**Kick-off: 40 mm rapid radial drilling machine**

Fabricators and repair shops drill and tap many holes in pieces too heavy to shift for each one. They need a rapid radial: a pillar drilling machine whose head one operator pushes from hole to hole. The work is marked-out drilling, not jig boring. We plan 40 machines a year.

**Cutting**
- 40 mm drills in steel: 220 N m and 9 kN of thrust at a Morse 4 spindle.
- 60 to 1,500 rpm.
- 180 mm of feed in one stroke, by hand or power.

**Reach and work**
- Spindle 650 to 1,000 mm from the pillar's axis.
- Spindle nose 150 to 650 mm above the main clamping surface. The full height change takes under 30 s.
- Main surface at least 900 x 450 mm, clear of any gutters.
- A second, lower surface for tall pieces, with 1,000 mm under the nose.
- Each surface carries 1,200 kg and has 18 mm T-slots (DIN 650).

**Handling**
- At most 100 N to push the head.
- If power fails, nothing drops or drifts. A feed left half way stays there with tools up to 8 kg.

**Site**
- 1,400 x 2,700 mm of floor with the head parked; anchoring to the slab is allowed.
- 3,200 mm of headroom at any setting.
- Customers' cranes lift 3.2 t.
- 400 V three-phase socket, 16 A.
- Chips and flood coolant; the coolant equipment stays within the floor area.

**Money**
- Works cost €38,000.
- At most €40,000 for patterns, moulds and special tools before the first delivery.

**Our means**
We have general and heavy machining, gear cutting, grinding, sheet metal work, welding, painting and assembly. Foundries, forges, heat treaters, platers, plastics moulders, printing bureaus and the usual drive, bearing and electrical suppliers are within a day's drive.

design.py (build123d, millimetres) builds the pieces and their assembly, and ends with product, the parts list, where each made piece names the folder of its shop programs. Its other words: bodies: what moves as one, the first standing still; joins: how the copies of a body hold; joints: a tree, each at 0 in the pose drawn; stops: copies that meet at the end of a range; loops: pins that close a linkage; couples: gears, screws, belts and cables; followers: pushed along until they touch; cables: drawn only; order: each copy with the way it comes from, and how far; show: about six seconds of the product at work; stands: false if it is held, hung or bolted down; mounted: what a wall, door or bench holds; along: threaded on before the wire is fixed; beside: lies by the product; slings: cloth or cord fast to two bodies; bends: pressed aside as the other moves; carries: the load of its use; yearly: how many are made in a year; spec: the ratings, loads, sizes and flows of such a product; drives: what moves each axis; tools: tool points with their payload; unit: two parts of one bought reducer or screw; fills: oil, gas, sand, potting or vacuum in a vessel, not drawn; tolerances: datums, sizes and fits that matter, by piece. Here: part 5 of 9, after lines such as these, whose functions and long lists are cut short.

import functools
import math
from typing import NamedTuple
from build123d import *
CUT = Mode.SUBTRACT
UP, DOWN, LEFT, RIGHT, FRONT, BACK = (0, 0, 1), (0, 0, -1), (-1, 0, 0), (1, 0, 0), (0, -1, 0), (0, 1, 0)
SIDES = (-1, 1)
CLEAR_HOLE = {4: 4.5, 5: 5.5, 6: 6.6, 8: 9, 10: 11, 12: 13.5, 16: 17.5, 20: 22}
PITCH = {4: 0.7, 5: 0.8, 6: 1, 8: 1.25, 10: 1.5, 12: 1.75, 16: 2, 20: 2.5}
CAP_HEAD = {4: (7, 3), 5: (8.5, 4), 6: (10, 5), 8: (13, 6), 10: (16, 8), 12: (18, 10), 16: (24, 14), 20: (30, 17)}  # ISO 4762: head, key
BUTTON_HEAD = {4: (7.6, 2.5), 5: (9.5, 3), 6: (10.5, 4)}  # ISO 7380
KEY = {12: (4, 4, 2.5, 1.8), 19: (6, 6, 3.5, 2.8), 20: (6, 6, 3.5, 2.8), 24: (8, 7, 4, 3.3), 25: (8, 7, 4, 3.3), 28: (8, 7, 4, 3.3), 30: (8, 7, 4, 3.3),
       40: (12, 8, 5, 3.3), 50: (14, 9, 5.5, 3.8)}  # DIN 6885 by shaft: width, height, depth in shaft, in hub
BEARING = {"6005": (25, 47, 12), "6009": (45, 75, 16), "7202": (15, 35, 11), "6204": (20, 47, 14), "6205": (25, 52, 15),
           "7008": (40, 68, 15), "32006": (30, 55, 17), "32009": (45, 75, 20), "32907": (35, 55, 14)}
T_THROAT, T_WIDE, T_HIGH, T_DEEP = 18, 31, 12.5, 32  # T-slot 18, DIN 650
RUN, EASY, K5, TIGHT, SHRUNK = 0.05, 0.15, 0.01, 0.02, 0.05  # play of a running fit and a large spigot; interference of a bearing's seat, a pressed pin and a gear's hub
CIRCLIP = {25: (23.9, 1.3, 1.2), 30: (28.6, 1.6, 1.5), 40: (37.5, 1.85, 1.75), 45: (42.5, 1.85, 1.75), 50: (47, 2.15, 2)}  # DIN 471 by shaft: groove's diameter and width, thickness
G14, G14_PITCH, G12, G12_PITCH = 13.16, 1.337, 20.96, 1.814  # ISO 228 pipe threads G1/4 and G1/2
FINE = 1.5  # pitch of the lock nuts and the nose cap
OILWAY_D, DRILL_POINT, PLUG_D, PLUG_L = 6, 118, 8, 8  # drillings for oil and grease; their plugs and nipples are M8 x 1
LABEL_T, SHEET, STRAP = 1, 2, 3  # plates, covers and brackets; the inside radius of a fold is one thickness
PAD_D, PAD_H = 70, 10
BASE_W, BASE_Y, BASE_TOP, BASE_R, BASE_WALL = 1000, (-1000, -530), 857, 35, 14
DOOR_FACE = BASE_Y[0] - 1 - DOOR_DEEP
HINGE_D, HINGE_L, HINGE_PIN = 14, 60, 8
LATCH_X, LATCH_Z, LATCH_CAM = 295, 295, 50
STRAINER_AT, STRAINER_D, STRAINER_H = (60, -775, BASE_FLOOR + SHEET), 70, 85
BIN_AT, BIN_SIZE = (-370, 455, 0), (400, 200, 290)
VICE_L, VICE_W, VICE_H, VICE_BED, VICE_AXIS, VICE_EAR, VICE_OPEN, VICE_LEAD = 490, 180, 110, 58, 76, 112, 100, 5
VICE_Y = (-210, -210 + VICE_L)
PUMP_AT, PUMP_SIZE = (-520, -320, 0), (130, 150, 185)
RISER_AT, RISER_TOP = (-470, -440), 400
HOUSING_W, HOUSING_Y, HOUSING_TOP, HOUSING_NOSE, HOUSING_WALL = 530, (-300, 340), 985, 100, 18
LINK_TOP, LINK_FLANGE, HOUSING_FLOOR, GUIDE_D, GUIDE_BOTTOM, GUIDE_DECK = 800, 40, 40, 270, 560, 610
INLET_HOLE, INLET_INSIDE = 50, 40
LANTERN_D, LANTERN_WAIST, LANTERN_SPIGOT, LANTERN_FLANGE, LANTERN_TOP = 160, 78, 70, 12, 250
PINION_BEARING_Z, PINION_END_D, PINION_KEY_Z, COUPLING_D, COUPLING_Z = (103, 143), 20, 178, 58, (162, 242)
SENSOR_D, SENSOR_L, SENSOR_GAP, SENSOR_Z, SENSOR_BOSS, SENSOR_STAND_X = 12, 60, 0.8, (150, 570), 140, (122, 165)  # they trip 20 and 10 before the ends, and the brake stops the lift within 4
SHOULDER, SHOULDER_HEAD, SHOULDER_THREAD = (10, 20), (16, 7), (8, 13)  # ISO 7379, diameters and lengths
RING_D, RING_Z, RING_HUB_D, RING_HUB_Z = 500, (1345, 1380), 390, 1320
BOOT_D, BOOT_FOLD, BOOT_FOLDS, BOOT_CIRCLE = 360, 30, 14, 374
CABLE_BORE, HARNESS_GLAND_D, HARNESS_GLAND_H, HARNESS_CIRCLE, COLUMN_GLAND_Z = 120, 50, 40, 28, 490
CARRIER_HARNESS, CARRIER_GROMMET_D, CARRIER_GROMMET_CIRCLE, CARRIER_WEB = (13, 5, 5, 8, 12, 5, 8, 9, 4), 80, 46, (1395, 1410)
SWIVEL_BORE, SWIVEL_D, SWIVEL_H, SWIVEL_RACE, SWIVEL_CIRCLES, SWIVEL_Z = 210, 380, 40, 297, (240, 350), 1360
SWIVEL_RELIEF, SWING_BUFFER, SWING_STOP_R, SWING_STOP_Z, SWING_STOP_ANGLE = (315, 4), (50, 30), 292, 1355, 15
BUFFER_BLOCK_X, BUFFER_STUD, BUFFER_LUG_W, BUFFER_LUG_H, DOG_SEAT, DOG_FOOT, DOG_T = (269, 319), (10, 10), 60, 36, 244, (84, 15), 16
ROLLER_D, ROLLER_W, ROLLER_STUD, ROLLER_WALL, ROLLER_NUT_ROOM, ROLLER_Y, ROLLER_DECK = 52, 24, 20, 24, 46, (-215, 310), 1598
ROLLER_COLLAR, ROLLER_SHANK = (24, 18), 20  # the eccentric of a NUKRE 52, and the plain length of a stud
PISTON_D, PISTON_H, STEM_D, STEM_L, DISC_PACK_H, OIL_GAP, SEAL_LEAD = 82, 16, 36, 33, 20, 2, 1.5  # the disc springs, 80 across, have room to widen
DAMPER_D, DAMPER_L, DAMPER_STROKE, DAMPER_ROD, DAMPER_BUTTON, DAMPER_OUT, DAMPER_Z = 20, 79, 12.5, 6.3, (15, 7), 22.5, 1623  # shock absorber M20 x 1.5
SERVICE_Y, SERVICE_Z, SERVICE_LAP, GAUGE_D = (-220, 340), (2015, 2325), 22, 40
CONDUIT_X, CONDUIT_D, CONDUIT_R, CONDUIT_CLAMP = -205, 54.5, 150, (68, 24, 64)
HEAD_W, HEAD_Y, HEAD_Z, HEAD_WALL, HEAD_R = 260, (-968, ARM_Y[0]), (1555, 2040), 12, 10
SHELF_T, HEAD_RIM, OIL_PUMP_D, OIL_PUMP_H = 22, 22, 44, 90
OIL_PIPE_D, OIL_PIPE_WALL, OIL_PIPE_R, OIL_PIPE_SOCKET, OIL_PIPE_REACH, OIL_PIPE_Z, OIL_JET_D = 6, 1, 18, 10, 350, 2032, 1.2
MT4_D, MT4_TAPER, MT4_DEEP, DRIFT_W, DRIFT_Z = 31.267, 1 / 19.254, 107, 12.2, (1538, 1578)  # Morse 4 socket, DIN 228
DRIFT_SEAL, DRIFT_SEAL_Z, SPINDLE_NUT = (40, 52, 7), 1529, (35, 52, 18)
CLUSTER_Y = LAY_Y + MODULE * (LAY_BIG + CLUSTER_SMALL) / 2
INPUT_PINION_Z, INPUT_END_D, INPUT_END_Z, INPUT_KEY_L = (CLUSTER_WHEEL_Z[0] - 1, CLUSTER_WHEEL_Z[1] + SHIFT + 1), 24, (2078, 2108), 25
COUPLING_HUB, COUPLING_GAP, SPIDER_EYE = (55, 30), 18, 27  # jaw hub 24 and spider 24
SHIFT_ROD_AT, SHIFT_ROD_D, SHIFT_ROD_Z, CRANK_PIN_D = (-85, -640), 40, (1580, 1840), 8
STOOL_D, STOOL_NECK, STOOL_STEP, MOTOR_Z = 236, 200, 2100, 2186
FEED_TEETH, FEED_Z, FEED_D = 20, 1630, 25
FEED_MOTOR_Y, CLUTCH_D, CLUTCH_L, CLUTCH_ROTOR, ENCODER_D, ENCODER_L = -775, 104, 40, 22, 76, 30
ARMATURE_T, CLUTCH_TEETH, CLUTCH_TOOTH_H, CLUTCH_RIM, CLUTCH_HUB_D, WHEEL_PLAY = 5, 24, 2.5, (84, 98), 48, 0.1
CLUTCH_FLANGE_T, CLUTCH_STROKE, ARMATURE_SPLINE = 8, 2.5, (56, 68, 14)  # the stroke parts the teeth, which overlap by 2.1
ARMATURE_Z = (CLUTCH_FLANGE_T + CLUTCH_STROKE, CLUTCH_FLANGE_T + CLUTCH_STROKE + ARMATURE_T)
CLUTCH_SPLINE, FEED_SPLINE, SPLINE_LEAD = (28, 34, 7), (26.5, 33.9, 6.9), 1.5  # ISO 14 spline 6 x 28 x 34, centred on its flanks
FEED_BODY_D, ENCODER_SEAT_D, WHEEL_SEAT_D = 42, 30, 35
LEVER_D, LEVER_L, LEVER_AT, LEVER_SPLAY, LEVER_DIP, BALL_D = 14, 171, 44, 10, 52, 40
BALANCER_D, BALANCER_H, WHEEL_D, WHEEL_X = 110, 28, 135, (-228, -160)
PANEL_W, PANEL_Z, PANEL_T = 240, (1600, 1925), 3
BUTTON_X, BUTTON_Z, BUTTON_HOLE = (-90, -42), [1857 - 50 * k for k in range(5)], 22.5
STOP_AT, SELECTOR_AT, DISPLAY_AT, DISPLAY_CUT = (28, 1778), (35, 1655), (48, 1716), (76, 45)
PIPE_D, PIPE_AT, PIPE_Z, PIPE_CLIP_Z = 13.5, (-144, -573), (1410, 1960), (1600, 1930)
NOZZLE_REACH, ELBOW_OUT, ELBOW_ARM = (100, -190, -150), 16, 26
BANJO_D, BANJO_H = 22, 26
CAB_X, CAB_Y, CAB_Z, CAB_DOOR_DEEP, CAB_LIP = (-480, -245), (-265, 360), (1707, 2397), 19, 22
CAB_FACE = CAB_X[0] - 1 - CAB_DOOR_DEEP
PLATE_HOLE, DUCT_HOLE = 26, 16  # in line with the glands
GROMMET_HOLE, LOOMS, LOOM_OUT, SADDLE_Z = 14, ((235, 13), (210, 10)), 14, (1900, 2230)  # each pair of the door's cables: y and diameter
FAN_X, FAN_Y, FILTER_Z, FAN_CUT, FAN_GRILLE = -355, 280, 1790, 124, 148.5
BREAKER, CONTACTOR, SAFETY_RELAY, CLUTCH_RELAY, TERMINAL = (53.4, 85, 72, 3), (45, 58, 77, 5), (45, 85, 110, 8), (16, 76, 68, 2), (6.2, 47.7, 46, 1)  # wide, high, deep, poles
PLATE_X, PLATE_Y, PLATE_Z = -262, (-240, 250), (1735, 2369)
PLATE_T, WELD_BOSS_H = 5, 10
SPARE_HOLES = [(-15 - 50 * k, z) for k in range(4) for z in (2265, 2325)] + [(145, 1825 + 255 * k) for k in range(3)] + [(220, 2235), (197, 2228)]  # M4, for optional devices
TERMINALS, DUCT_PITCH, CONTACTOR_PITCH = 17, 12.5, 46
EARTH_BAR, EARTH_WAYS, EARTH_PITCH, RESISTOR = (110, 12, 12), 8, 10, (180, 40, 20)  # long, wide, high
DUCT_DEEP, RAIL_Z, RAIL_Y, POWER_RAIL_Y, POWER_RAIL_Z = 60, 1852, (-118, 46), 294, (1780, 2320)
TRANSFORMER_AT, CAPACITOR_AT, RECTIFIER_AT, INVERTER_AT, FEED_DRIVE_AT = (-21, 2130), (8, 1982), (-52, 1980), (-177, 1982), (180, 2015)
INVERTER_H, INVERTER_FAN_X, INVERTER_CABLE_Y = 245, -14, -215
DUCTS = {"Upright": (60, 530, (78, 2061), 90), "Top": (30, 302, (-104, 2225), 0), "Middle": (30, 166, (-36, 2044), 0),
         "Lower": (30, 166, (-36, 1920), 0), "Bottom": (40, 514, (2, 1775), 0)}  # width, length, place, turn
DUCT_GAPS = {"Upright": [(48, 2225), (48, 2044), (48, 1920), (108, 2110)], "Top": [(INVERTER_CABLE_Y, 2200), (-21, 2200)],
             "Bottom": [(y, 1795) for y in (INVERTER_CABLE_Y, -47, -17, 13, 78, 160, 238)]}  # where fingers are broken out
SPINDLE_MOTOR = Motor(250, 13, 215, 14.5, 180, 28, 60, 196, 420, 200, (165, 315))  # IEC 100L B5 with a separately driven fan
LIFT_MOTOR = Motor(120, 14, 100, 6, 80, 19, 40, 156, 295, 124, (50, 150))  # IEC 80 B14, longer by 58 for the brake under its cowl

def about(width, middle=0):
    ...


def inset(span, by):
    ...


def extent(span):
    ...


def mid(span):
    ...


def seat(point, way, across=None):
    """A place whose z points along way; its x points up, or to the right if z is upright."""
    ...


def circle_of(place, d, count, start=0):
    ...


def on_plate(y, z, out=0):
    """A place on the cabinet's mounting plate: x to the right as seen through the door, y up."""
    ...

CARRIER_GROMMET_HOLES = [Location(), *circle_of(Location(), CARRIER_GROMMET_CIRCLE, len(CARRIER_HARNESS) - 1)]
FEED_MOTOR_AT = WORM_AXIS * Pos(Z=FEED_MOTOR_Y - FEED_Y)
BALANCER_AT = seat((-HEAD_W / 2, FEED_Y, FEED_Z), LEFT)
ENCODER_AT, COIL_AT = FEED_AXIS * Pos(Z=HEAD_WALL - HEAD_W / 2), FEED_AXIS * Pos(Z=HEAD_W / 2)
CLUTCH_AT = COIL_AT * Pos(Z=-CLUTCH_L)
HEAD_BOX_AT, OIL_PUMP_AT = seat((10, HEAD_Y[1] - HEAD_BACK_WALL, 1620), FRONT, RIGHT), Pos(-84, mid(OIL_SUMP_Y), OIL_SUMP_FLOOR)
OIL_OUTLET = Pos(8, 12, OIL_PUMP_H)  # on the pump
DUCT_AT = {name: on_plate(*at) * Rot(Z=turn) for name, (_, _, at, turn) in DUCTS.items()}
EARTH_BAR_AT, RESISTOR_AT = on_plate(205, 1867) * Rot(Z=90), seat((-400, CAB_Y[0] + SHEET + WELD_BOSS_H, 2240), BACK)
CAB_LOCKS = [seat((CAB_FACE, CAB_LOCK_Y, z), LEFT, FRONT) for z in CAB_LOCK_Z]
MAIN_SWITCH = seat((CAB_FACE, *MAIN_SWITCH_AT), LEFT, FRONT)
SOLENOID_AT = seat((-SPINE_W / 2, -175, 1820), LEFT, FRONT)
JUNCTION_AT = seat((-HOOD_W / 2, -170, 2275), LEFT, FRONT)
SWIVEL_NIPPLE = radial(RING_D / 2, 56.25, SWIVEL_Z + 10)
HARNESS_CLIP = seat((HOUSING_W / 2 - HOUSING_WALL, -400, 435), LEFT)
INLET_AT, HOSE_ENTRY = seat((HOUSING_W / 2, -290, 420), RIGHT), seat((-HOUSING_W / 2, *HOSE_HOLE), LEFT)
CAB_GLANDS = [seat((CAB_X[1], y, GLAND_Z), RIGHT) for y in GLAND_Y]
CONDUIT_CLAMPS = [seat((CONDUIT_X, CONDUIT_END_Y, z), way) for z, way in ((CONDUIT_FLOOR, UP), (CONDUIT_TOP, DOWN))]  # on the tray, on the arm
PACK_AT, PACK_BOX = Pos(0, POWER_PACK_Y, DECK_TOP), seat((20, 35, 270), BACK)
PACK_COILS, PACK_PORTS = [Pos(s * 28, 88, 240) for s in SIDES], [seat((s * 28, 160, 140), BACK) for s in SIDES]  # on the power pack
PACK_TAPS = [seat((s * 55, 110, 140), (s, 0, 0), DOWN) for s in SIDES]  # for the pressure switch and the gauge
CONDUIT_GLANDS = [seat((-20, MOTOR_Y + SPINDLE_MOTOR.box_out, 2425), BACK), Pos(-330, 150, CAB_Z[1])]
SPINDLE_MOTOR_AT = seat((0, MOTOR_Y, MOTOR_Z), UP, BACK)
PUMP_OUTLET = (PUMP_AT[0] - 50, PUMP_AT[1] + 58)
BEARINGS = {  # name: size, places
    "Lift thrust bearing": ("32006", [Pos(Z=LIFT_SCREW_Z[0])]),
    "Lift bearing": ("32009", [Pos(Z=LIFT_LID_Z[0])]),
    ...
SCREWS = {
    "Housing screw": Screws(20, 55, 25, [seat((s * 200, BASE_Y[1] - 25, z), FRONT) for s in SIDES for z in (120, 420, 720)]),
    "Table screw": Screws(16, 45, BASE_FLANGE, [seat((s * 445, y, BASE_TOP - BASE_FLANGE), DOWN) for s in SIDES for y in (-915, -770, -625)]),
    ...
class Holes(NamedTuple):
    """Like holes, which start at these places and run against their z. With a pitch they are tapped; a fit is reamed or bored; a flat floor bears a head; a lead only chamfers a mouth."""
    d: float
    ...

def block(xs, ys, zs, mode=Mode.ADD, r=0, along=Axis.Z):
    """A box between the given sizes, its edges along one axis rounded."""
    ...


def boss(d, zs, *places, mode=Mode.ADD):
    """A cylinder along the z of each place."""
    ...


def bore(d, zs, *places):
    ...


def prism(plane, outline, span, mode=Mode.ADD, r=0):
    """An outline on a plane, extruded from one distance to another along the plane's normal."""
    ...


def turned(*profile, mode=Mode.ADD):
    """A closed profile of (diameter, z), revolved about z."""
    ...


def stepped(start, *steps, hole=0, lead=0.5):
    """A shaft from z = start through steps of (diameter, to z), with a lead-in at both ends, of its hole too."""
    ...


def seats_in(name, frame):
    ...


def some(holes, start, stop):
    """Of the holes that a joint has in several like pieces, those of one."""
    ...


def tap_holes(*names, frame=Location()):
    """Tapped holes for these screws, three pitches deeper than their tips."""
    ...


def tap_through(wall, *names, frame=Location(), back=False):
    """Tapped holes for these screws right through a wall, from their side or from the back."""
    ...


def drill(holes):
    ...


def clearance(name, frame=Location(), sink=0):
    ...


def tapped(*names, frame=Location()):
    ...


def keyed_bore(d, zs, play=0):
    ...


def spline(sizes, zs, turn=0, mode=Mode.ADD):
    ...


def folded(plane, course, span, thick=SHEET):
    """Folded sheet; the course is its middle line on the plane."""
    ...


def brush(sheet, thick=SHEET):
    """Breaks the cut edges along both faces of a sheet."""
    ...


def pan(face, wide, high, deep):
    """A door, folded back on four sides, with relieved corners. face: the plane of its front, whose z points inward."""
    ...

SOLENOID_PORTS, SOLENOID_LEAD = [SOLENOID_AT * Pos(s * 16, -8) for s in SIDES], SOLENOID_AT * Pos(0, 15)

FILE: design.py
def cabinet_end(s):
    """The floor or the roof, welded in between the sides."""
    z, door = mid(CAB_Z) + s * (extent(CAB_Z) - SHEET) / 2, CAB_X[0] + SHEET / 2
    folded(Plane.XZ, [(door, z - s * (CAB_LIP - SHEET / 2)), (door, z), (mid(CAB_X), z)], about(extent(CAB_Y) - 2 * CAB_LIP - 0.4, -mid(CAB_Y)))
    block((CAB_X[0] + 2.5 * SHEET, CAB_X[1] - SHEET), inset(CAB_Y, SHEET), about(SHEET, z), r=SHEET)


def make_cabinet_floor():
    with BuildPart() as floor:
        cabinet_end(-1)
        clearance("Cabinet screw")
    return floor.part


def make_cabinet_roof():
    with BuildPart() as roof:
        cabinet_end(1)
        bore(32.5, about(10), CONDUIT_GLANDS[1])
        block(about(FAN_CUT + 0.5, FAN_X), about(FAN_CUT + 0.5, FAN_Y), about(10, CAB_Z[1]), CUT)
    return roof.part


def make_cabinet_door(brushed=True):
    with BuildPart() as door:
        pan(Plane((CAB_FACE, mid(CAB_Y), mid(CAB_Z)), BACK, RIGHT), extent(CAB_Y), extent(CAB_Z), CAB_DOOR_DEEP)
        if brushed:
            brush(door)
        bore(BUTTON_HOLE, about(10), *CAB_LOCKS, MAIN_SWITCH)
    return door.part


PLATE_THREADS = tap_through(PLATE_T, "Rail screw", "Duct screw", "Transformer screw", "Capacitor screw", "Rectifier screw", "Inverter screw", "Feed drive screw", "Earth bar screw")
PLATE_THREADS += [Holes(4, PLATE_T + 2, [on_plate(*at) for at in SPARE_HOLES], PITCH[4])]


def make_mounting_plate():
    with BuildPart() as plate:
        block((PLATE_X, PLATE_X + PLATE_T), PLATE_Y, PLATE_Z, r=4, along=Axis.X)
        bore(PLATE_HOLE, (-30, 0), *CAB_GLANDS)
        clearance("Plate screw")
        drill(PLATE_THREADS)
    return plate.part


# Standard parts

def hexagon(flats, zs, mode=Mode.ADD):
    with BuildSketch(Plane.XY.offset(zs[0])) as section:
        RegularPolygon(flats / 2, 6, major_radius=False)
    extrude(section.sketch, extent(zs), mode=mode)


@functools.cache
def make_screw(standard, d, length):
    with BuildPart() as screw:
        stepped(-length, (d, 0.5), lead=0.4)
        if standard == "ISO4762":
            head, key = CAP_HEAD[d]
            turned((0, 0), (head, 0), (head, 0.9 * d), (head - 0.2 * d, d), (0, d))
            hexagon(key, (0.45 * d, d), CUT)
        elif standard == "ISO7380":
            head, key = BUTTON_HEAD[d]
            boss(head, (0, 0.55 * d))
            fillet(screw.edges().sort_by(Axis.Z)[-1], 0.45 * d)
            hexagon(key, (0.2 * d, d), CUT)
        else:
            hexagon(CAP_HEAD[d][0], (0, {6: 4, 8: 5.3, 10: 6.4, 12: 7.5}[d]))
    return screw.part


def screws(name):
    joint = SCREWS[name]
    return [place * make_screw(joint.standard, joint.d, joint.length) for place in joint.seats]


def make_set_screw(d, length, dog=None):
    with BuildPart() as screw:
        stepped(-length, *([(dog[0], dog[1] - length)] if dog else []), (d, 0))
        hexagon(d / 2, (-0.6 * d, 0), CUT)
    return screw.part


@functools.cache
def make_nut(d, flats, high):
    with BuildPart() as nut:
        hexagon(flats, (0, high))
        bore(d, (0, high))
    return nut.part


@functools.cache
def make_ring(hole, d, high):
    """A plain ring, bush or, without a hole, a pin."""
    with BuildPart() as ring:
        stepped(0, (d, high), hole=hole, lead=0.3)
    return ring.part


@functools.cache
def make_o_ring(hole, cord):
    with BuildPart() as ring:
        Torus((hole + cord) / 2, cord / 2)
    return ring.part


def make_lock_nut(hole, d, high):
    with BuildPart() as nut:
        stepped(0, (d, high), hole=hole)
        with PolarLocations(d / 2, 4):
            Box(4, 5, 3 * high, mode=CUT)
    return nut.part


def make_spindle_lock_nut():
    """Turned by a tubular pin spanner and locked by its set screws, both from the quill's open end."""
    hole, d, high = SPINDLE_NUT
    with BuildPart() as nut:
        stepped(0, (d, high), hole=hole)
        bore(4, (-6, 0), *circle_of(Pos(Z=high), (hole + d) / 2, 4))
        bore(2.5, (-3, 0), *circle_of(Pos(Z=high), (hole + d) / 2, 4, 45))
    return nut.part


def make_coil_spring(wire, d, length, turns):
    """With ground ends, as fitted."""
    with BuildPart() as spring:
        with BuildLine():
            coil = Helix(length / turns, length, d / 2)
        with BuildSketch(Plane(coil @ 0, z_dir=coil % 0)):
            Circle(wire / 2)
        sweep(is_frenet=True)
        block(about(2 * d), about(2 * d), (0, length), Mode.INTERSECT)
    return spring.part


def make_key(d, length):
    """DIN 6885 A, as it lies in a shaft of diameter d."""
    width, height, deep, _ = KEY[d]
    with BuildPart() as key:
        with BuildSketch(Plane.YZ.offset(d / 2 - deep)):
            SlotOverall(length, width, rotation=90)
        extrude(amount=height)
    return key.part


def key_in(shaft, d, z, length):
    return shaft * Pos(Z=z) * make_key(d, length)


@functools.cache
def make_bearing_ring(size, inner):
    hole, outer, wide = BEARING[size]
    race, rib = (hole + share * (outer - hole) for share in (0.32, 0.26))
    with BuildPart() as ring:
        if inner:
            stepped(0, (race, wide / 3), (rib, 2 * wide / 3), (race, wide), hole=hole, lead=0.3)
        else:
            stepped(0, (outer, wide), hole=rib + 0.1, lead=0.3)
            for zs in ((0, wide / 3 + RUN), (2 * wide / 3 - RUN, wide)):
                bore(race + 0.1, zs)
    return ring.part


def bearing_rings(name, inner):
    size, places = BEARINGS[name]
    return [place * make_bearing_ring(size, inner) for place in places]


def make_swivel_outer_ring():
    with BuildPart() as ring:
        stepped(0, (SWIVEL_D, SWIVEL_H), hole=SWIVEL_RACE + 0.1)
        clearance("Swivel outer screw", Pos(Z=SWIVEL_Z), 14)
        bore(OILWAY_D, ((SWIVEL_BORE - RING_D) / 2, 0), Pos(Z=-SWIVEL_Z) * SWIVEL_NIPPLE)
    return ring.part


def make_swivel_inner_ring():
    with BuildPart() as ring:
        stepped(0, (SWIVEL_RACE, SWIVEL_H), hole=SWIVEL_BORE)
        bore(12, (0, SWIVEL_H), *circle_of(Location(), SWIVEL_CIRCLES[0], 16))
    return ring.part


def make_shoulder_screw():
    """Its shoulder seats on z = 0."""
    with BuildPart() as screw:
        stepped(-SHOULDER_THREAD[1], (SHOULDER_THREAD[0], 0), SHOULDER, (SHOULDER_HEAD[0], SHOULDER[1] + SHOULDER_HEAD[1]))
        hexagon(5, (SHOULDER[1] + 3, SHOULDER[1] + SHOULDER_HEAD[1]), CUT)
    return screw.part


def make_roller_stud(eccentric):
    collar_d, collar_l = ROLLER_COLLAR
    with BuildPart() as stud:
        stepped(-41, *([(ROLLER_STUD, -collar_l), (collar_d, 0)] if eccentric else [(ROLLER_STUD, 0)]), (31, ROLLER_W + 1.5))
        hexagon(10, (ROLLER_W - 6, ROLLER_W + 2), CUT)
    return stud.part


def make_disc_pack():
    """Four disc springs 80 x 41 x 4 in series, as fitted."""
    each = DISC_PACK_H / 4
    with BuildPart() as pack:
        for k in range(4):
            inner, outer = (k * each + (each - 4) * up for up in (k % 2, 1 - k % 2))
            turned((41, inner), (43, inner), (78, outer), (80, outer), (80, outer + 4), (78, outer + 4), (43, inner + 4), (41, inner + 4))
    return pack.part


def make_levelling_foot():
    with BuildPart() as foot:
        stepped(0, (PAD_D, PAD_H - 2), (20, HOUSING_FLOOR - 1))
        hexagon(10, (HOUSING_FLOOR - 12, HOUSING_FLOOR), CUT)
    return foot.part


def make_gland(d, cable):
    with BuildPart() as gland:
        stepped(-9, (d, 0), (d + 3, d + 6), hole=cable, lead=0.8)
        hexagon(d + 4, (0, 5))
        bore(cable, (0, 5))
    return gland.part


def make_harness_gland(lines):
    """M50, with an insert that grips seven lines of these diameters, the middle one first."""
    with BuildPart() as gland:
        stepped(-12, (HARNESS_GLAND_D, 0), (HARNESS_GLAND_D + 4, HARNESS_GLAND_H), lead=1)
        hexagon(55, (0, 8))
        hexagon(55, (18, 34))
        for d, place in zip(lines, [Location(), *circle_of(Location(), HARNESS_CIRCLE, 6)]):
            bore(d, (-12, HARNESS_GLAND_H), place)
    return gland.part


def make_harness_clip():
    r = HARNESS_CIRCLE / 2 + 7
    with BuildPart() as clip:
        block(about(20), about(90), (0, SHEET))
        for size, mode in ((r + SHEET, Mode.ADD), (r, CUT)):
            boss(2 * size, about(20), seat((0, 0, r), RIGHT), mode=mode)
            block(about(20), about(2 * size), (0, r), mode)
        block(about(20), about(90), (-SHEET, 0), CUT)
        clearance("Harness clip screw", HARNESS_CLIP)
    return clip.part


def make_heat_set_insert(thread_d, d, length):
    with BuildPart() as insert:
        boss(d, (-length, 0))
        bore(thread_d, (-length, 0))
    return insert.part


def make_ring_terminal():
    with BuildPart() as lug:
        boss(12, (0, 1))
        block((0, 18), about(5), (0, 1))
        boss(5, (9, 18), seat((0, 0, 3), RIGHT))
        bore(6.4, (0, 1))
    return lug.part


def make_circlip(d):
    root, _, thick = CIRCLIP[d]
    with BuildPart() as clip:
        boss(root + 7, (0, thick))
        block((root / 2 - 2, root / 2 + 5), about(11), (0, thick), r=2)
        bore(root, (0, thick))
        block((0, d), about(2), (0, thick), CUT)
        bore(2, (0, thick), *[Pos(root / 2 + 2.4, s * 3.2) for s in SIDES])
    return clip.part


def make_grommet():
    with BuildPart() as grommet:
        stepped(-SHEET - 2, (GROMMET_HOLE + 1.5, -SHEET), (GROMMET_HOLE, 0), (GROMMET_HOLE + 4, 2), hole=10)
    return grommet.part


def make_cable_saddle():
    (left, _), (right, _) = LOOMS
    with BuildPart() as saddle:
        block((SHEET, LOOM_OUT + 10), inset((right, left), -12), about(16), r=2)
        for y, d in LOOMS:
            bore(d, about(16), Pos(LOOM_OUT, y))
    return saddle.part


def make_screw_plug():
    """DIN 908, G1/4."""
    with BuildPart() as plug:
        stepped(-12, (G14, 0), (18, 3))
        hexagon(6, (-4, 3), CUT)
    return plug.part


def make_sight_glass():
    with BuildPart() as glass:
        stepped(-10, (G12, 0), (24, 2))
        hexagon(24, (0, 8))
        bore(15, (-10, 4))
        bore(15, (7, 8))
    return glass.part


def make_grease_nipple():
    """DIN 71412 A, M8 x 1."""
    with BuildPart() as nipple:
        turned((2, -5.5), (PLUG_D, -5.5), (PLUG_D, 0), (6, 3), (4.8, 6), (6.5, 8), (4.5, 10.5), (2, 10.5))
        hexagon(9, (0, 3))
        bore(2, (0, 3))
    return nipple.part


def make_elbow():
    """A G1/4 elbow for a hose or cable; its outlet points along x."""
    outlet = seat((0, 0, ELBOW_OUT), RIGHT)
    with BuildPart() as elbow:
        stepped(-10, (G14, 0), (18, ELBOW_OUT + 10))
        hexagon(19, (0, 6))
        boss(15, (0, ELBOW_ARM), outlet)
        bore(8, (-10, ELBOW_OUT + 4))
        bore(7, (0, ELBOW_ARM), outlet)
    return elbow.part


def make_banjo():
    """It stays still while its hollow screw turns; its outlet points along x."""
    outlet = seat((0, 0, ELBOW_OUT), RIGHT)
    with BuildPart() as banjo:
        stepped(0, (BANJO_D, BANJO_H))
        boss(15, (0, ELBOW_ARM), outlet)
        bore(G14 + 0.1, (0, BANJO_H))
        bore(17, about(10, ELBOW_OUT))
        bore(7, (0, ELBOW_ARM), outlet)
    return banjo.part


def make_banjo_screw():
    with BuildPart() as screw:
        stepped(-10, (G14, BANJO_H))
        hexagon(19, (BANJO_H, BANJO_H + 7))
        bore(7, (-10, ELBOW_OUT + 4))
        bore(5, about(G14 + 1), seat((0, 0, ELBOW_OUT), RIGHT))
    return screw.part


def make_buffer():
    with BuildPart() as buffer:
        stepped(-BUFFER_STUD[1], (BUFFER_STUD[0], 0), SWING_BUFFER)
    return buffer.part


def make_damper_body():
    """Its front end lies on z = 0."""
    with BuildPart() as body:
        stepped(-DAMPER_L, (DAMPER_D - 2 * FINE, 8 - DAMPER_L), (DAMPER_D, -3), (DAMPER_D - 2 * FINE, 0))
        bore(DAMPER_ROD + 0.2, (-DAMPER_STROKE - 2 * DAMPER_ROD - 2, 0))
    return body.part


def make_damper_rod():
    with BuildPart() as rod:
        stepped(-2 * DAMPER_ROD, (DAMPER_ROD, DAMPER_OUT - DAMPER_BUTTON[1]), (DAMPER_BUTTON[0], DAMPER_OUT), lead=1)
    return rod.part


def make_ball_knob():
    with BuildPart() as knob:
        with Locations((0, 0, BALL_D / 2 - 3)):
            Sphere(BALL_D / 2)
        bore(BALL_D, (-5, 0))
        bore(10, (0, 18))
    return knob.part


def make_ball_plunger():
    with BuildPart() as plunger:
        stepped(1.5, (8, 30), (13, 50))
        with Locations((0, 0, 2.25)):
            Sphere(2.25)
    return plunger.part


def make_t_nut():
    """DIN 508 for T-slot 18, drawn up against the slot's lips; z = 0 is the table's face."""
    under = T_HIGH - T_DEEP
    with BuildPart() as nut:
        block(about(28), about(28), (under - 10, under))
        block(about(28), about(17.7), (under, under + 10))
        bore(16, (-T_DEEP, 0))
    return nut.part


def make_hose_tail():
    with BuildPart() as tail:
        stepped(-14, (G12, 0), (19, 40))
        hexagon(27, (0, 8))
        bore(14, (-14, 40))
    return tail.part


# Bought units

def make_motor_case(motor):
    """The flange's face lies on z = 0, the terminal box faces +x."""
    fins = (motor.thick + 0.19 * motor.body, motor.length - 0.45 * motor.body)
    with BuildPart() as case:
        stepped(-3.5, (motor.spigot, 0), (motor.flange, motor.thick), (motor.circle - 36, fins[0]), (0.88 * motor.body, fins[1]), (motor.body, motor.length), lead=1)
        with BuildSketch(Plane.XY.offset(fins[0])):
            with PolarLocations(0.45 * motor.body, 36):
                Rectangle(0.1 * motor.body - 0.2, 3.5)
        extrude(amount=extent(fins))
        block((0, motor.box_out - 10), about(106), motor.box_z, r=8, along=Axis.X)
        block((motor.box_out - 10, motor.box_out), about(110), inset(motor.box_z, -2), r=10, along=Axis.X)
        bore(motor.hole, (0, motor.thick), *circle_of(Location(), motor.circle, 4, 45))
        bore(motor.shaft + 0.1, (-4, fins[1]))
        bore(motor.body / 2 + 1, (59.9, motor.length / 2 + 0.1))
    return case.part


def make_spindle_motor_case():
    with BuildPart() as case:
        add(make_motor_case(SPINDLE_MOTOR))
        boss(14, (-50, -SHEET - 0.2), *seats_in("Cowl screw", SPINDLE_MOTOR_AT))
        tapped("Cowl screw", frame=SPINDLE_MOTOR_AT)
        bore(32, (-20, 0), SPINDLE_MOTOR_AT.inverse() * CONDUIT_GLANDS[0])
    return case.part


def make_motor_shaft(motor):
    with BuildPart() as shaft:
        stepped(-motor.shaft_l, (motor.shaft, 60), (motor.body / 2, motor.length / 2), lead=1)
        add(Pos(Z=-motor.shaft_l / 2) * make_key(motor.shaft, motor.shaft_l - 10))
    return shaft.part


def make_safety_coupling():
    with BuildPart() as coupling:
        stepped(COUPLING_Z[0], (45, COUPLING_Z[0] + 12), (COUPLING_D, COUPLING_Z[1] - 32), (40, COUPLING_Z[1]), lead=1)
        keyed_bore(PINION_END_D, (COUPLING_Z[0], PINION_KEY_Z + 16.5))
        keyed_bore(LIFT_MOTOR.shaft, (LANTERN_TOP - LIFT_MOTOR.shaft_l - 0.5, COUPLING_Z[1]))
    return coupling.part


def make_motor_coupling():
    """Each shaft ends level with its hub, so that the claws and the spider have the whole gap."""
    (foot, top), (d, hub) = INPUT_END_Z, COUPLING_HUB
    with BuildPart() as coupling:
        stepped(foot, (d, top), (d - 2, top + COUPLING_GAP), (d, top + COUPLING_GAP + hub), lead=1)
        keyed_bore(INPUT_END_D, (foot, top + 2), -TIGHT)
        bore(SPIDER_EYE, (top, top + COUPLING_GAP))
        keyed_bore(SPINDLE_MOTOR.shaft, (top + COUPLING_GAP - 2, MOTOR_Z))
    return coupling.part


def make_oil_pump():
    """It draws through the slots in its foot."""
    with BuildPart() as pump:
        block(about(20), about(76), (0, 4), r=8)
        stepped(0, (OIL_PUMP_D, 36), (OIL_PUMP_D - 4, OIL_PUMP_H), lead=1)
        with Locations((0, 0, 12)), PolarLocations(OIL_PUMP_D / 2, 10):
            Box(6, 2, 12, mode=CUT)
        bore(OIL_PIPE_D, (-OIL_PIPE_SOCKET, 0), OIL_OUTLET)
        bore(OIL_PIPE_D - 2 * OIL_PIPE_WALL, (-OIL_PUMP_H / 2, 0), OIL_OUTLET)
        clearance("Oil pump screw", OIL_PUMP_AT)
    return pump.part


def make_breather():
    with BuildPart() as breather:
        stepped(-10, (G12, 0), (22, 8), (30, 16), lead=1)
        hexagon(24, (0, 6))
    return breather.part


def make_encoder_case():
    with BuildPart() as case:
        stepped(0, (ENCODER_D, ENCODER_L), hole=42.1, lead=1)
        bore(50.1, about(10.2, ENCODER_L / 2))
        tapped("Encoder screw", frame=ENCODER_AT)
    return case.part


def make_encoder_hub():
    with BuildPart() as hub:
        boss(42, (2, ENCODER_L))
        boss(50, about(10, ENCODER_L / 2))
        keyed_bore(ENCODER_SEAT_D, (0, ENCODER_L))
    return hub.part


def make_limit_sensor():
    """The sensing face lies on z = 0."""
    with BuildPart() as sensor:
        stepped(0, (SENSOR_D, SENSOR_L - 10), (10, SENSOR_L))
    return sensor.part


def make_supply_inlet():
    with BuildPart() as inlet:
        stepped(-INLET_INSIDE, (INLET_HOLE - 1, 0), (57, 43), lead=1)
        block(about(75), about(75), (0, 6), r=8)
        bore(51, (6, 43))
        boss(5, (6, 41), *circle_of(Location(), 26.5, 5))
        clearance("Inlet screw", INLET_AT)
    return inlet.part


def make_carrier_grommet():
    with BuildPart() as grommet:
        add(make_entry_bush(CARRIER_GROMMET_D + 0.08, extent(CARRIER_WEB), []))
        for d, place in zip(CARRIER_HARNESS, CARRIER_GROMMET_HOLES):
            bore(d, about(2 * extent(CARRIER_WEB)), place)
    return grommet.part


def make_filter(fan):
    """A louvred filter that snaps into the sheet, with or without its fan."""
    with BuildPart() as unit:
        block(about(FAN_GRILLE), about(FAN_GRILLE), (0, 16), r=5)
        block(about(FAN_CUT), about(FAN_CUT), (-18, 0))
        for s in SIDES:
            prism(Plane.XZ, [(s * (FAN_CUT / 2 - 1), -SHEET), (s * (FAN_CUT / 2 + 0.8), -SHEET), (s * (FAN_CUT / 2 - 1), -12)], about(30))
        block(about(FAN_CUT - 4), about(FAN_CUT - 4), (-16, 10), CUT)
        with Locations((0, 0, 13)), GridLocations(1, 12, 1, 10):
            Box(FAN_CUT - 4, 8, 6, mode=CUT)
        if fan:
            boss(119, (-75, -18))
        bore(115, (-75, -16))
        if fan:
            boss(50, (-75, -35))
            with Locations((0, 0, -73)), PolarLocations(0, 2):
                Box(117, 6, 4)
            with Locations(*[place * Rot(X=35) for place in circle_of(Pos(Z=-52), 76, 5)]):
                Box(34, 30, 1.5)
    return unit.part


def make_conduit_clamp():
    wide, long, high = CONDUIT_CLAMP
    with BuildPart() as clamp:
        block(about(wide), about(long), (0, high), r=4, along=Axis.Y)
        bore(CONDUIT_D, about(long), seat((0, 0, high / 2), BACK))
        drill(some(tap_holes("Conduit clamp screw", frame=CONDUIT_CLAMPS[0]), 0, 2))
    return clamp.part


def make_entry_bush(d, wall, holes):
    """Rubber, for a hole of d in a wall under z = 0. holes: the x and the diameter of each line."""
    with BuildPart() as bush:
        stepped(-wall, (d, 0), (d + 6, 2))
        for x, line_d in holes:
            bore(line_d, (-wall, 2), Pos(x, 0))
    return bush.part


def make_door_seal():
    with BuildPart() as seal:
        for by, mode in ((7, Mode.ADD), (19, CUT)):
            block((CAB_FACE + SHEET, CAB_X[0]), inset(CAB_Y, by), inset(CAB_Z, by), mode, 25 - by, Axis.X)
    return seal.part


def make_strainer():
    with BuildPart() as strainer:
        stepped(0, (STRAINER_D, 50), (30, 58), (16, STRAINER_H), lead=1)
        bore(STRAINER_D - 4, (2, 48))
        bore(11, (48, STRAINER_H))
        with Locations((0, 0, 27)), PolarLocations(0, 12):
            Box(STRAINER_D + 2, 1, 34, mode=CUT)
    return strainer.part


def make_feed_motor_case():
    with BuildPart() as case:
        block(about(60), about(60), (0, 6), r=4)
        stepped(-3, (BEARING["7202"][1] - RUN, 0), (58, 70))
        block(about(60), about(60), (70, 172), r=12)
        bore(24.1, (-3, 20))
        bore(45, (19.9, 48.1))
        clearance("Feed motor screw", FEED_MOTOR_AT)
    return case.part


def make_feed_motor_shaft():
    with BuildPart() as shaft:
        stepped(-38, (24, 20), (44, 48))
        keyed_bore(12, (-38, -10))
    return shaft.part


def clutch_teeth(zs, turn):
    """A crown of face teeth, each a little narrower than the gap of its mate."""
    with BuildSketch(Plane.XY.offset(zs[0])) as crown:
        with PolarLocations(mid(CLUTCH_RIM) / 2, CLUTCH_TEETH, turn):
            Rectangle(extent(CLUTCH_RIM) / 2 - 0.5, math.pi * CLUTCH_RIM[0] / CLUTCH_TEETH / 2 - 0.1)
    extrude(crown.sketch, extent(zs))


def make_armature_carrier():
    """The clutch's flange on the worm wheel; the armature slides on its splines."""
    with BuildPart() as carrier:
        boss(CLUTCH_RIM[1], (0, CLUTCH_FLANGE_T))
        spline([size - 2 * RUN for size in ARMATURE_SPLINE], (CLUTCH_FLANGE_T, ARMATURE_Z[1] + 1))
        bore(CLUTCH_HUB_D + 0.4, (0, CLUTCH_L))
        tapped("Clutch screw", frame=CLUTCH_AT)
    return carrier.part


def make_clutch_armature():
    """Drawn in mesh. Without current the clutch's own springs draw it back onto its carrier, and the shaft turns by hand."""
    with BuildPart() as armature:
        boss(CLUTCH_RIM[1], ARMATURE_Z)
        spline(ARMATURE_SPLINE, ARMATURE_Z, mode=CUT)
        clutch_teeth((ARMATURE_Z[1], ARMATURE_Z[1] + CLUTCH_TOOTH_H - 0.2), 0)
    return armature.part


def make_feed_clutch():
    """The rotor, splined to the shaft; its hub keeps the worm wheel in place."""
    face = ARMATURE_Z[1] + CLUTCH_TOOTH_H
    with BuildPart() as clutch:
        stepped(WHEEL_PLAY, (CLUTCH_HUB_D, face), (CLUTCH_RIM[1], CLUTCH_ROTOR), (CLUTCH_HUB_D, CLUTCH_L - 1), (32, CLUTCH_L))
        clutch_teeth((ARMATURE_Z[1] + 0.2, face), 180 / CLUTCH_TEETH)
        spline(CLUTCH_SPLINE, (0, CLUTCH_L), mode=CUT)
        bore(CLUTCH_SPLINE[1] + 0.2, (0, 2.5))
    return clutch.part


def make_clutch_coil():
    with BuildPart() as coil:
        stepped(CLUTCH_ROTOR + 0.3 - CLUTCH_L, (CLUTCH_D, 0), hole=CLUTCH_HUB_D + 0.4, lead=1)
        tapped("Coil screw", frame=COIL_AT)
    return coil.part


def make_balancer_case():
    setter = seat((12 - BALANCER_D / 2, 0, BALANCER_H / 2), BACK)
    with BuildPart() as case:
        stepped(0, (BALANCER_D, BALANCER_H), hole=40.1, lead=2)
        boss(14, (0, 44), setter)  # the worm that winds the spring, and its square
        with Locations(setter * Pos(Z=48)):
            Box(7, 7, 8)
        clearance("Balancer screw", BALANCER_AT, 8)
    return case.part


def make_balancer_hub():
    with BuildPart() as hub:
        stepped(0, (31, 2), (40, -WHEEL_X[1] - HEAD_W / 2))
        keyed_bore(FEED_D, (0, BALANCER_H + 4))
    return hub.part


def make_drill_chuck():
    """Keyless chuck on a Morse 4 arbor; z = 0 is the spindle's nose."""
    with BuildPart() as chuck:
        turned((6, -100), (14, -100), (22, -90), (30, -90), (46, -66), (50, -66), (50, -26), (46, -26), (46, -23), (50, -23), (50, -12), (30, -12),
               (30, -6.5), (MT4_D + 6.5 * MT4_TAPER, -6.5), (MT4_D - 100 * MT4_TAPER, 100), (0, 100), (0, -60), (6, -60))
        block(about(11.9), about(20), (100, 117.5))
    return chuck.part


def make_column_boot():
    length, root = RING_HUB_Z - HOUSING_TOP, BOOT_D - 2 * BOOT_FOLD
    folds = [(BOOT_D if k % 2 else root, SHEET + (length - 2 * SHEET) * k / (2 * BOOT_FOLDS)) for k in range(2 * BOOT_FOLDS + 1)]
    with BuildPart() as boot:
        turned(*folds, *[(d - 6, z) for d, z in reversed(folds)])
        for zs in ((0, SHEET), (length - SHEET, length)):
            boss(RING_HUB_D, zs)
            bore(root - 10, zs)
        clearance("Bellows foot screw", Pos(Z=HOUSING_TOP))
        clearance("Bellows top screw", Pos(Z=HOUSING_TOP))
    return boot.part


def make_hinge_pin_half(name, frame, leaf):
    """The lower half of a lift-off hinge, with the leaf that takes these screws."""
    zs = (-HINGE_L / 2 + 1, -1)
    with BuildPart() as half:
        stepped(-HINGE_L / 2, (HINGE_D, 0), (HINGE_PIN - 0.1, 22), lead=1.5)
        block(*leaf, zs)
        clearance(name, frame)
    return half.part


def make_hinge_socket_half():
    with BuildPart() as half:
        stepped(0, (HINGE_D, HINGE_L / 2), lead=1)
        block((0, 9), (-6.5, -0.5), (1, HINGE_L / 2 - 2))
        bore(HINGE_PIN, (0, 24))
    return half.part


@functools.cache
def make_collar(d, high, hole):
    """The front of a lock or switch for a 22 hole."""
    with BuildPart() as collar:
        stepped(-15, (22, 0), (d, high), hole=hole, lead=0.8)
    return collar.part


def make_latch_spindle(reach, knob):
    with BuildPart() as spindle:
        stepped(-reach, (11.9, 4), (22, 18 if knob else 7))
        if knob:
            boss(60, (18, 36))
            bore(20, (18, 36), *circle_of(Location(), 68, 7))
            fillet(spindle.edges().group_by(Axis.Z)[-1], 2)
        else:
            block(about(3), about(14), (4.5, 7), CUT)
        bore(6, (-reach, 12 - reach))
    return spindle.part


def make_latch_cam():
    with BuildPart() as cam:
        block((-10, LATCH_CAM), about(19), (-4, 0), r=6)
        boss(6, (0, 10))
        hexagon(10, (-8, -4))
    return cam.part


@functools.cache
def make_operator(kind):
    """What the hand works on a panel switch."""
    with BuildPart() as operator:
        if kind == "mushroom":
            stepped(-10, (15.9, 16), (24, 22), (40, 39), lead=4)
        else:
            stepped(-14, (15.9, 11), (24, 15), lead=1)
        if kind == "handle":
            block(about(34), about(8), (15, 30), r=3)
    return operator.part


@functools.cache
def make_contact_block(panel, wide=30, high=40, deep=52):
    with BuildPart() as contacts:
        boss(29, (-panel - 6, -panel))
        block(about(wide), about(high), (-deep, -panel - 6), r=2)
        bore(22, (-17, 0))
    return contacts.part


def make_depth_display():
    wide, high = DISPLAY_CUT
    with BuildPart() as display:
        block(about(wide + 10), about(high + 11), (0, 5), r=3)
        block(about(wide - 6), about(high - 8), (4, 5), CUT)
        block(about(wide - 0.4), about(high - 0.4), (-32, 0))
        block(about(wide + 1), about(12), (-PANEL_T - 3, -PANEL_T))
    return display.part


def make_work_lamp():
    with BuildPart() as lamp:
        stepped(-4, (72, 0), (60, 30))
    return lamp.part


def make_solenoid_valve():
    with BuildPart() as valve:
        block(about(90), about(30), (0, 4), r=4)
        block(about(62), about(54), (0, 42), r=4)
        boss(10, (-28, 0), *[SOLENOID_AT.inverse() * port for port in SOLENOID_PORTS])
        bore(6, (-28, 10), *[SOLENOID_AT.inverse() * port for port in SOLENOID_PORTS])
        clearance("Solenoid screw", SOLENOID_AT)
    return valve.part


def make_junction_box():
    with BuildPart() as box:
        block(about(116), about(16), (0, 3), r=4)
        block(about(90), about(90), (0, 36), r=8)
        clearance("Junction box screw", JUNCTION_AT)
    return box.part


def make_pipe_clip():
    off = -PIPE_AT[0] - HEAD_W / 2
    with BuildPart() as clip:
        block(about(18), about(22), (0, off + 6), r=3)
        bore(PIPE_D, about(20), seat((0, 0, off), RIGHT))
        block(about(20), about(PIPE_D - 1.2), (off, off + 7), CUT)
        bore(CLEAR_HOLE[5], (0, off))
        bore(10.5, (SCREWS["Pipe clip screw"].grip, off))
    return clip.part

def make_coolant_cock():
    """A ball valve with its jointed nozzle; z = 0 is the end of the pipe."""
    joint, reach = Vector(0, 0, -48), Vector(NOZZLE_REACH)
    along = Plane(joint, z_dir=reach).location
    with BuildPart() as cock:
        hexagon(22, (-38, 10))
        with Locations(joint):
            Sphere(13)
        boss(12, (0, reach.length - 25), along)
        boss(8, (0, reach.length), along)
        bore(5, (-48, 0))
        bore(4, (0, reach.length), along)
        bore(G14, (0, 10))
        bore(8, (-6, 14), seat((0, 0, -15), LEFT))
    return cock.part


def make_cock_handle():
    with BuildPart() as handle:
        stepped(-6, (7.95, 16), (20, 26))
        bore(5, about(10), seat((0, 0, 0), RIGHT))
        block(about(22), (0, 95), (19, 26), r=6)
    return handle.part


def make_power_pack():
    with BuildPart() as pack:
        block(about(224), about(170), (0, 6), r=10)
        block(about(170), about(300), (6, 110), r=15)
        block(about(110), (40, 135), (110, 170))
        with Locations((0, -60)):
            add(make_ring(0, 125, 200).moved(Pos(Z=109)))
        boss(36, (-70, 0), *PACK_COILS)
        boss(14, (-25, 0), *PACK_PORTS)
        bore(OILWAY_D, (-25, 0), *PACK_PORTS)
        block(about(70), (-10, PACK_BOX.position.Y), about(70, PACK_BOX.position.Z), r=6, along=Axis.Y)
        bore(G14, (-13, 0), *PACK_TAPS)
        clearance("Power pack screw", PACK_AT)
    return pack.part


def hexagon_stem(flats):
    """A stem G1/4 under its spanner flats."""
    with BuildSketch() as head:
        RegularPolygon(flats / 2, 6, major_radius=False)
    extrude(head.sketch, 10)
    boss(G14, (-10, 20))
    bore(3, (-10, 8))


def make_pressure_switch():
    with BuildPart() as switch:
        hexagon_stem(27)
        stepped(10, (26, 38), (16, 48), lead=1)
    return switch.part


def make_pressure_gauge():
    dial = Pos(Z=32)
    with BuildPart() as gauge:
        hexagon_stem(17)
        boss(GAUGE_D, about(24), dial)
        bore(GAUGE_D - 4, (10, 12), dial)
    return gauge.part


def make_coolant_pump():
    wide, deep, high = PUMP_SIZE
    inlet, outlet = (Pos(at[0] - PUMP_AT[0], at[1] - PUMP_AT[1]) for at in (RISER_AT, PUMP_OUTLET))
    with BuildPart() as pump:
        block(about(wide + 20), about(deep + 10), (0, 25), r=8)
        block(about(wide), about(deep), (25, high), r=12)
        block(about(40, inlet.position.X), (inlet.position.Y - 20, 0), (0, 50), r=12)
        bore(G12, (36, 50), inlet)
        bore(G12, (high - 14, high), outlet)
    return pump.part


def make_pipe_elbow():
    with BuildPart() as elbow:
        Sphere(19)
        boss(30, (-32, 0))
        boss(16, (0, 45), seat((0, 0, 0), BACK))
        bore(G12, (-32, -18))
        bore(12, (-18, 5))
        bore(11, (0, 45), seat((0, 0, 0), BACK))
    return elbow.part


def make_drip_bin():
    wide, deep, high = BIN_SIZE
    with BuildPart() as box:
        block(about(wide - 12), about(deep - 12), (0, high), r=25)
        block(about(wide), about(deep), (high - 16, high), r=31)
        block(about(wide - 18), about(deep - 18), (3, high), CUT, 22)
    return box.part


def make_vice_body():
    front, back = VICE_Y
    with BuildPart() as body:
        block(about(VICE_W), VICE_Y, (0, VICE_BED))
        block(about(2 * VICE_EAR + 36), about(70), (0, 20), r=15)
        block(about(VICE_W), (back - 75, back), (VICE_BED, VICE_H))
        block(about(90), (front, front + 45), (VICE_BED - 20, VICE_H - 6), r=18, along=Axis.Y)
        block(about(60), (front + 45, back - 75), (25, VICE_BED), CUT)
        block(about(100), (front + 45, back - 75), (12, 32), CUT)
        bore(26, (0, 45), seat((0, front, VICE_AXIS), BACK))
        bore(CLEAR_HOLE[16], (0, 20), *[Pos(s * VICE_EAR, 0) for s in SIDES])
    return body.part


def make_vice_jaw():
    face = VICE_Y[1] - 75 - VICE_OPEN
    ys = (face - 200, face)
    with BuildPart() as jaw:
        prism(Plane.YZ, [(ys[0], VICE_BED), (face, VICE_BED), (face, VICE_H), (face - 110, VICE_H), (ys[0], VICE_H - 12)], about(VICE_W))
        block(about(59.9), ys, (25, VICE_BED))
        block(about(98), ys, (14, 31.9))
        bore(26, (0, 170), seat((0, ys[0], VICE_AXIS), BACK))
    return jaw.part


def make_vice_screw():
    with BuildPart() as screw:
        stepped(-215, (25.9, 0), (44, 60), (20, 100))
        hexagon(17, (100, 128))
    return screw.part


def make_vice_crank():
    with BuildPart() as crank:
        boss(32, (104, 132))
        block((-185, 0), about(16), (118, 130), r=6)
        boss(18, (130, 215), Pos(-175, 0))
        hexagon(17, (104, 128), CUT)
    return crank.part


def make_din_rail(length, hole):
    half = [(13.5, 0), (13.5, 6.5), (17.5, 6.5), (17.5, 7.5), (12.5, 7.5), (12.5, 1)]
    with BuildPart() as rail:
        prism(Plane.YZ, half + [(-y, z) for y, z in reversed(half)], about(length))
        bore(hole, (0, 1), *[Pos(s * (length / 2 - 10), 0) for s in SIDES])
    return rail.part


@functools.cache
def make_din_device(wide, high, deep, poles):
    """A device that snaps on a rail 35 x 7.5, with its screw terminals."""
    shoulder = 0.7 * deep
    with BuildPart() as device:
        block(about(wide), about(high), (4, shoulder))
        block(about(wide), about(0.55 * high), (shoulder, deep))
        block(about(wide), about(35.1), (6.4, 7.5), CUT)
        block(about(wide), about(33), (4, 7.5), CUT)
        bore(4, (shoulder - 6, shoulder), *[Pos((k - (poles - 1) / 2) * wide / poles, s * 0.39 * high) for k in range(poles) for s in SIDES])
    return device.part


def make_duct(name):
    wide, length, _, _ = DUCTS[name]
    with BuildPart() as duct:
        block(about(length), about(wide), (0, DUCT_DEEP - 2))
        block(about(length), about(wide - 4), (2, DUCT_DEEP - 4), CUT)
        block(about(length), about(wide - 6), (2, DUCT_DEEP), CUT)
        with Locations((0, 0, DUCT_DEEP / 2)):
            with GridLocations(DUCT_PITCH, 1, int(length / DUCT_PITCH) - 1, 1):
                Box(5, wide, DUCT_DEEP - 20, mode=CUT)
        for y, z in DUCT_GAPS.get(name, []):
            with Locations(DUCT_AT[name].inverse() * on_plate(y, z, DUCT_DEEP / 2)):
                Box(30, 30, DUCT_DEEP - 20, mode=CUT)
        bore(CLEAR_HOLE[4], (0, 2), *[Pos(s * (length / 2 - 25), 0) for s in SIDES])
        bore(DUCT_HOLE, (-30, 0), *[DUCT_AT[name].inverse() * gland for gland in CAB_GLANDS])
    return duct.part


def make_duct_lid(name):
    wide, length, _, _ = DUCTS[name]
    half = [(wide / 2 - y, DUCT_DEEP - z) for y, z in ((0, 0), (0, 2), (3, 2), (3, 4), (2.5, 4), (3.2, 7), (4.5, 7), (4.5, 2))]
    with BuildPart() as lid:
        prism(Plane.YZ, half + [(-y, z) for y, z in reversed(half)], about(length))
    return lid.part


def make_transformer():
    with BuildPart() as transformer:
        block(about(110), about(132), (0, 3), r=4)
        block(about(114), about(84), (3, 78))
        block(about(84), about(60), (78, 100), r=8)
        block(about(74), (-52, -30), (60, 96))
        block(about(36), (30, 52), (60, 96))
        boss(9, (78, 82), *[Pos(s * 50, t * 35) for s in SIDES for t in SIDES])  # the core's bolts
        bore(6, (88, 96), *[Pos(12 * k - 30, -42) for k in range(6)], *[Pos(11 * k - 11, 42) for k in range(3)])
        clearance("Transformer screw", on_plate(*TRANSFORMER_AT))
    return transformer.part


def make_capacitor():
    with BuildPart() as capacitor:
        stepped(0, (50, 60), lead=1.5)
        boss(18, (0, 3), *circle_of(Location(), 64, 2, 120))
        boss(8, (60, 66), Pos(-11, 0), Pos(11, 0))
        clearance("Capacitor screw", on_plate(*CAPACITOR_AT))
    return capacitor.part


def make_rectifier():
    with BuildPart() as rectifier:
        block(about(29), about(29), (0, 11), r=2)
        with Locations((0, 0, 16)):
            with GridLocations(17, 18, 2, 2):
                Box(6.3, 0.8, 10)
        bore(CLEAR_HOLE[4], (0, 11))
    return rectifier.part


def make_inverter():
    with BuildPart() as inverter:
        block(about(104), about(280), (0, 3), r=4)
        block(about(112), about(INVERTER_H), (3, 170), r=4)
        block(about(120), about(2, -55), (168, 170), CUT)
        block((-50, 50), (-28, 116), (168, 170), CUT)
        block((-44, -10), (72, 88), (166, 170), CUT)
        boss(11, (168, 171), *[Pos(-28, 16 + 14 * k) for k in range(4)])
        block((-2, 14), (-14, 100), (168, 178))
        block((14, 17), (-28, 116), (168, 170))  # rib between keypad and option bay
        boss(16, (168, 178), Pos(28, 80))
        block((-42, -20), (-12, -2), (162, 168), CUT)  # service socket
        with Locations((0, -76, 170)), GridLocations(1, 12, 1, 7):
            Box(120, 1, 1, mode=CUT)  # flutes across the terminal cover
        with Locations((-44, -90, 170)), GridLocations(1, 40, 1, 2):
            Box(6, 6, 12, mode=CUT)  # its catches
        with Locations((INVERTER_FAN_X, 0, 36)), GridLocations(7.5, 1, 10, 1):
            Box(5.5, INVERTER_H, 56, mode=CUT)  # between the heat sink's fins
        fan = seat((INVERTER_FAN_X, -INVERTER_H / 2, 36), FRONT)
        block(about(76, INVERTER_FAN_X), (-INVERTER_H / 2, 25 - INVERTER_H / 2), about(56, 36))
        bore(58, (-25, 0), fan)
        boss(28, (-25, -2), fan)
        clearance("Inverter screw", on_plate(*INVERTER_AT))
    return inverter.part


def make_feed_drive():
    with BuildPart() as drive:
        block(about(90), about(164), (0, 3), r=4)
        block((-45, 8), about(130), (3, 110), r=2)
        block((8, 36), about(84), (3, 70))
        block((36, 50), about(62), (3, 50))
        with Locations((21, 0, 70)), GridLocations(7, 64, 3, 2):
            Box(3, 12, 12, mode=CUT)  # vents
        with Locations((50, 0, 50)), GridLocations(1, 13, 1, 4):
            Box(16, 4, 40, mode=CUT)  # between its five terminals
        clearance("Feed drive screw", on_plate(*FEED_DRIVE_AT))
    return drive.part


def make_reversing_contactor():
    wide, high, deep, poles = CONTACTOR
    return make_din_device(wide + CONTACTOR_PITCH, high, deep, 2 * poles)


def earth_way(number):
    return Pos((number - (EARTH_WAYS - 1) / 2) * EARTH_PITCH, 0, EARTH_BAR[2] - 5)


def make_earth_bar():
    """Each conductor has a screw terminal of its own."""
    length, wide, high = EARTH_BAR
    with BuildPart() as bar:
        block(about(length), about(wide), (0, SCREWS["Earth bar screw"].grip))
        block(about(EARTH_WAYS * EARTH_PITCH + 2), about(wide), (0, high))
        bore(5, (-1, high), *[earth_way(k) for k in range(EARTH_WAYS)])
        clearance("Earth bar screw", EARTH_BAR_AT)
    return bar.part


def make_braking_resistor():
    length, wide, high = RESISTOR
    with BuildPart() as resistor:
        block(about(length), about(wide), (0, SCREWS["Resistor screw"].grip), r=3)
        block(about(length - 36), about(wide), (0, high))
        clearance("Resistor screw", RESISTOR_AT)
    return resistor.part


def at_each(places, piece, shift=Location()):
    return [place * shift * piece for place in places]


if __name__ == "__main__":
    fork_turn = math.degrees(math.atan2(CLUSTER_Y - SHIFT_ROD_AT[1], -SHIFT_ROD_AT[0]))
    latch_reach, lock_reach = BASE_Y[0] + BASE_WALL - DOOR_FACE, CAB_X[0] + SHEET - CAB_FACE
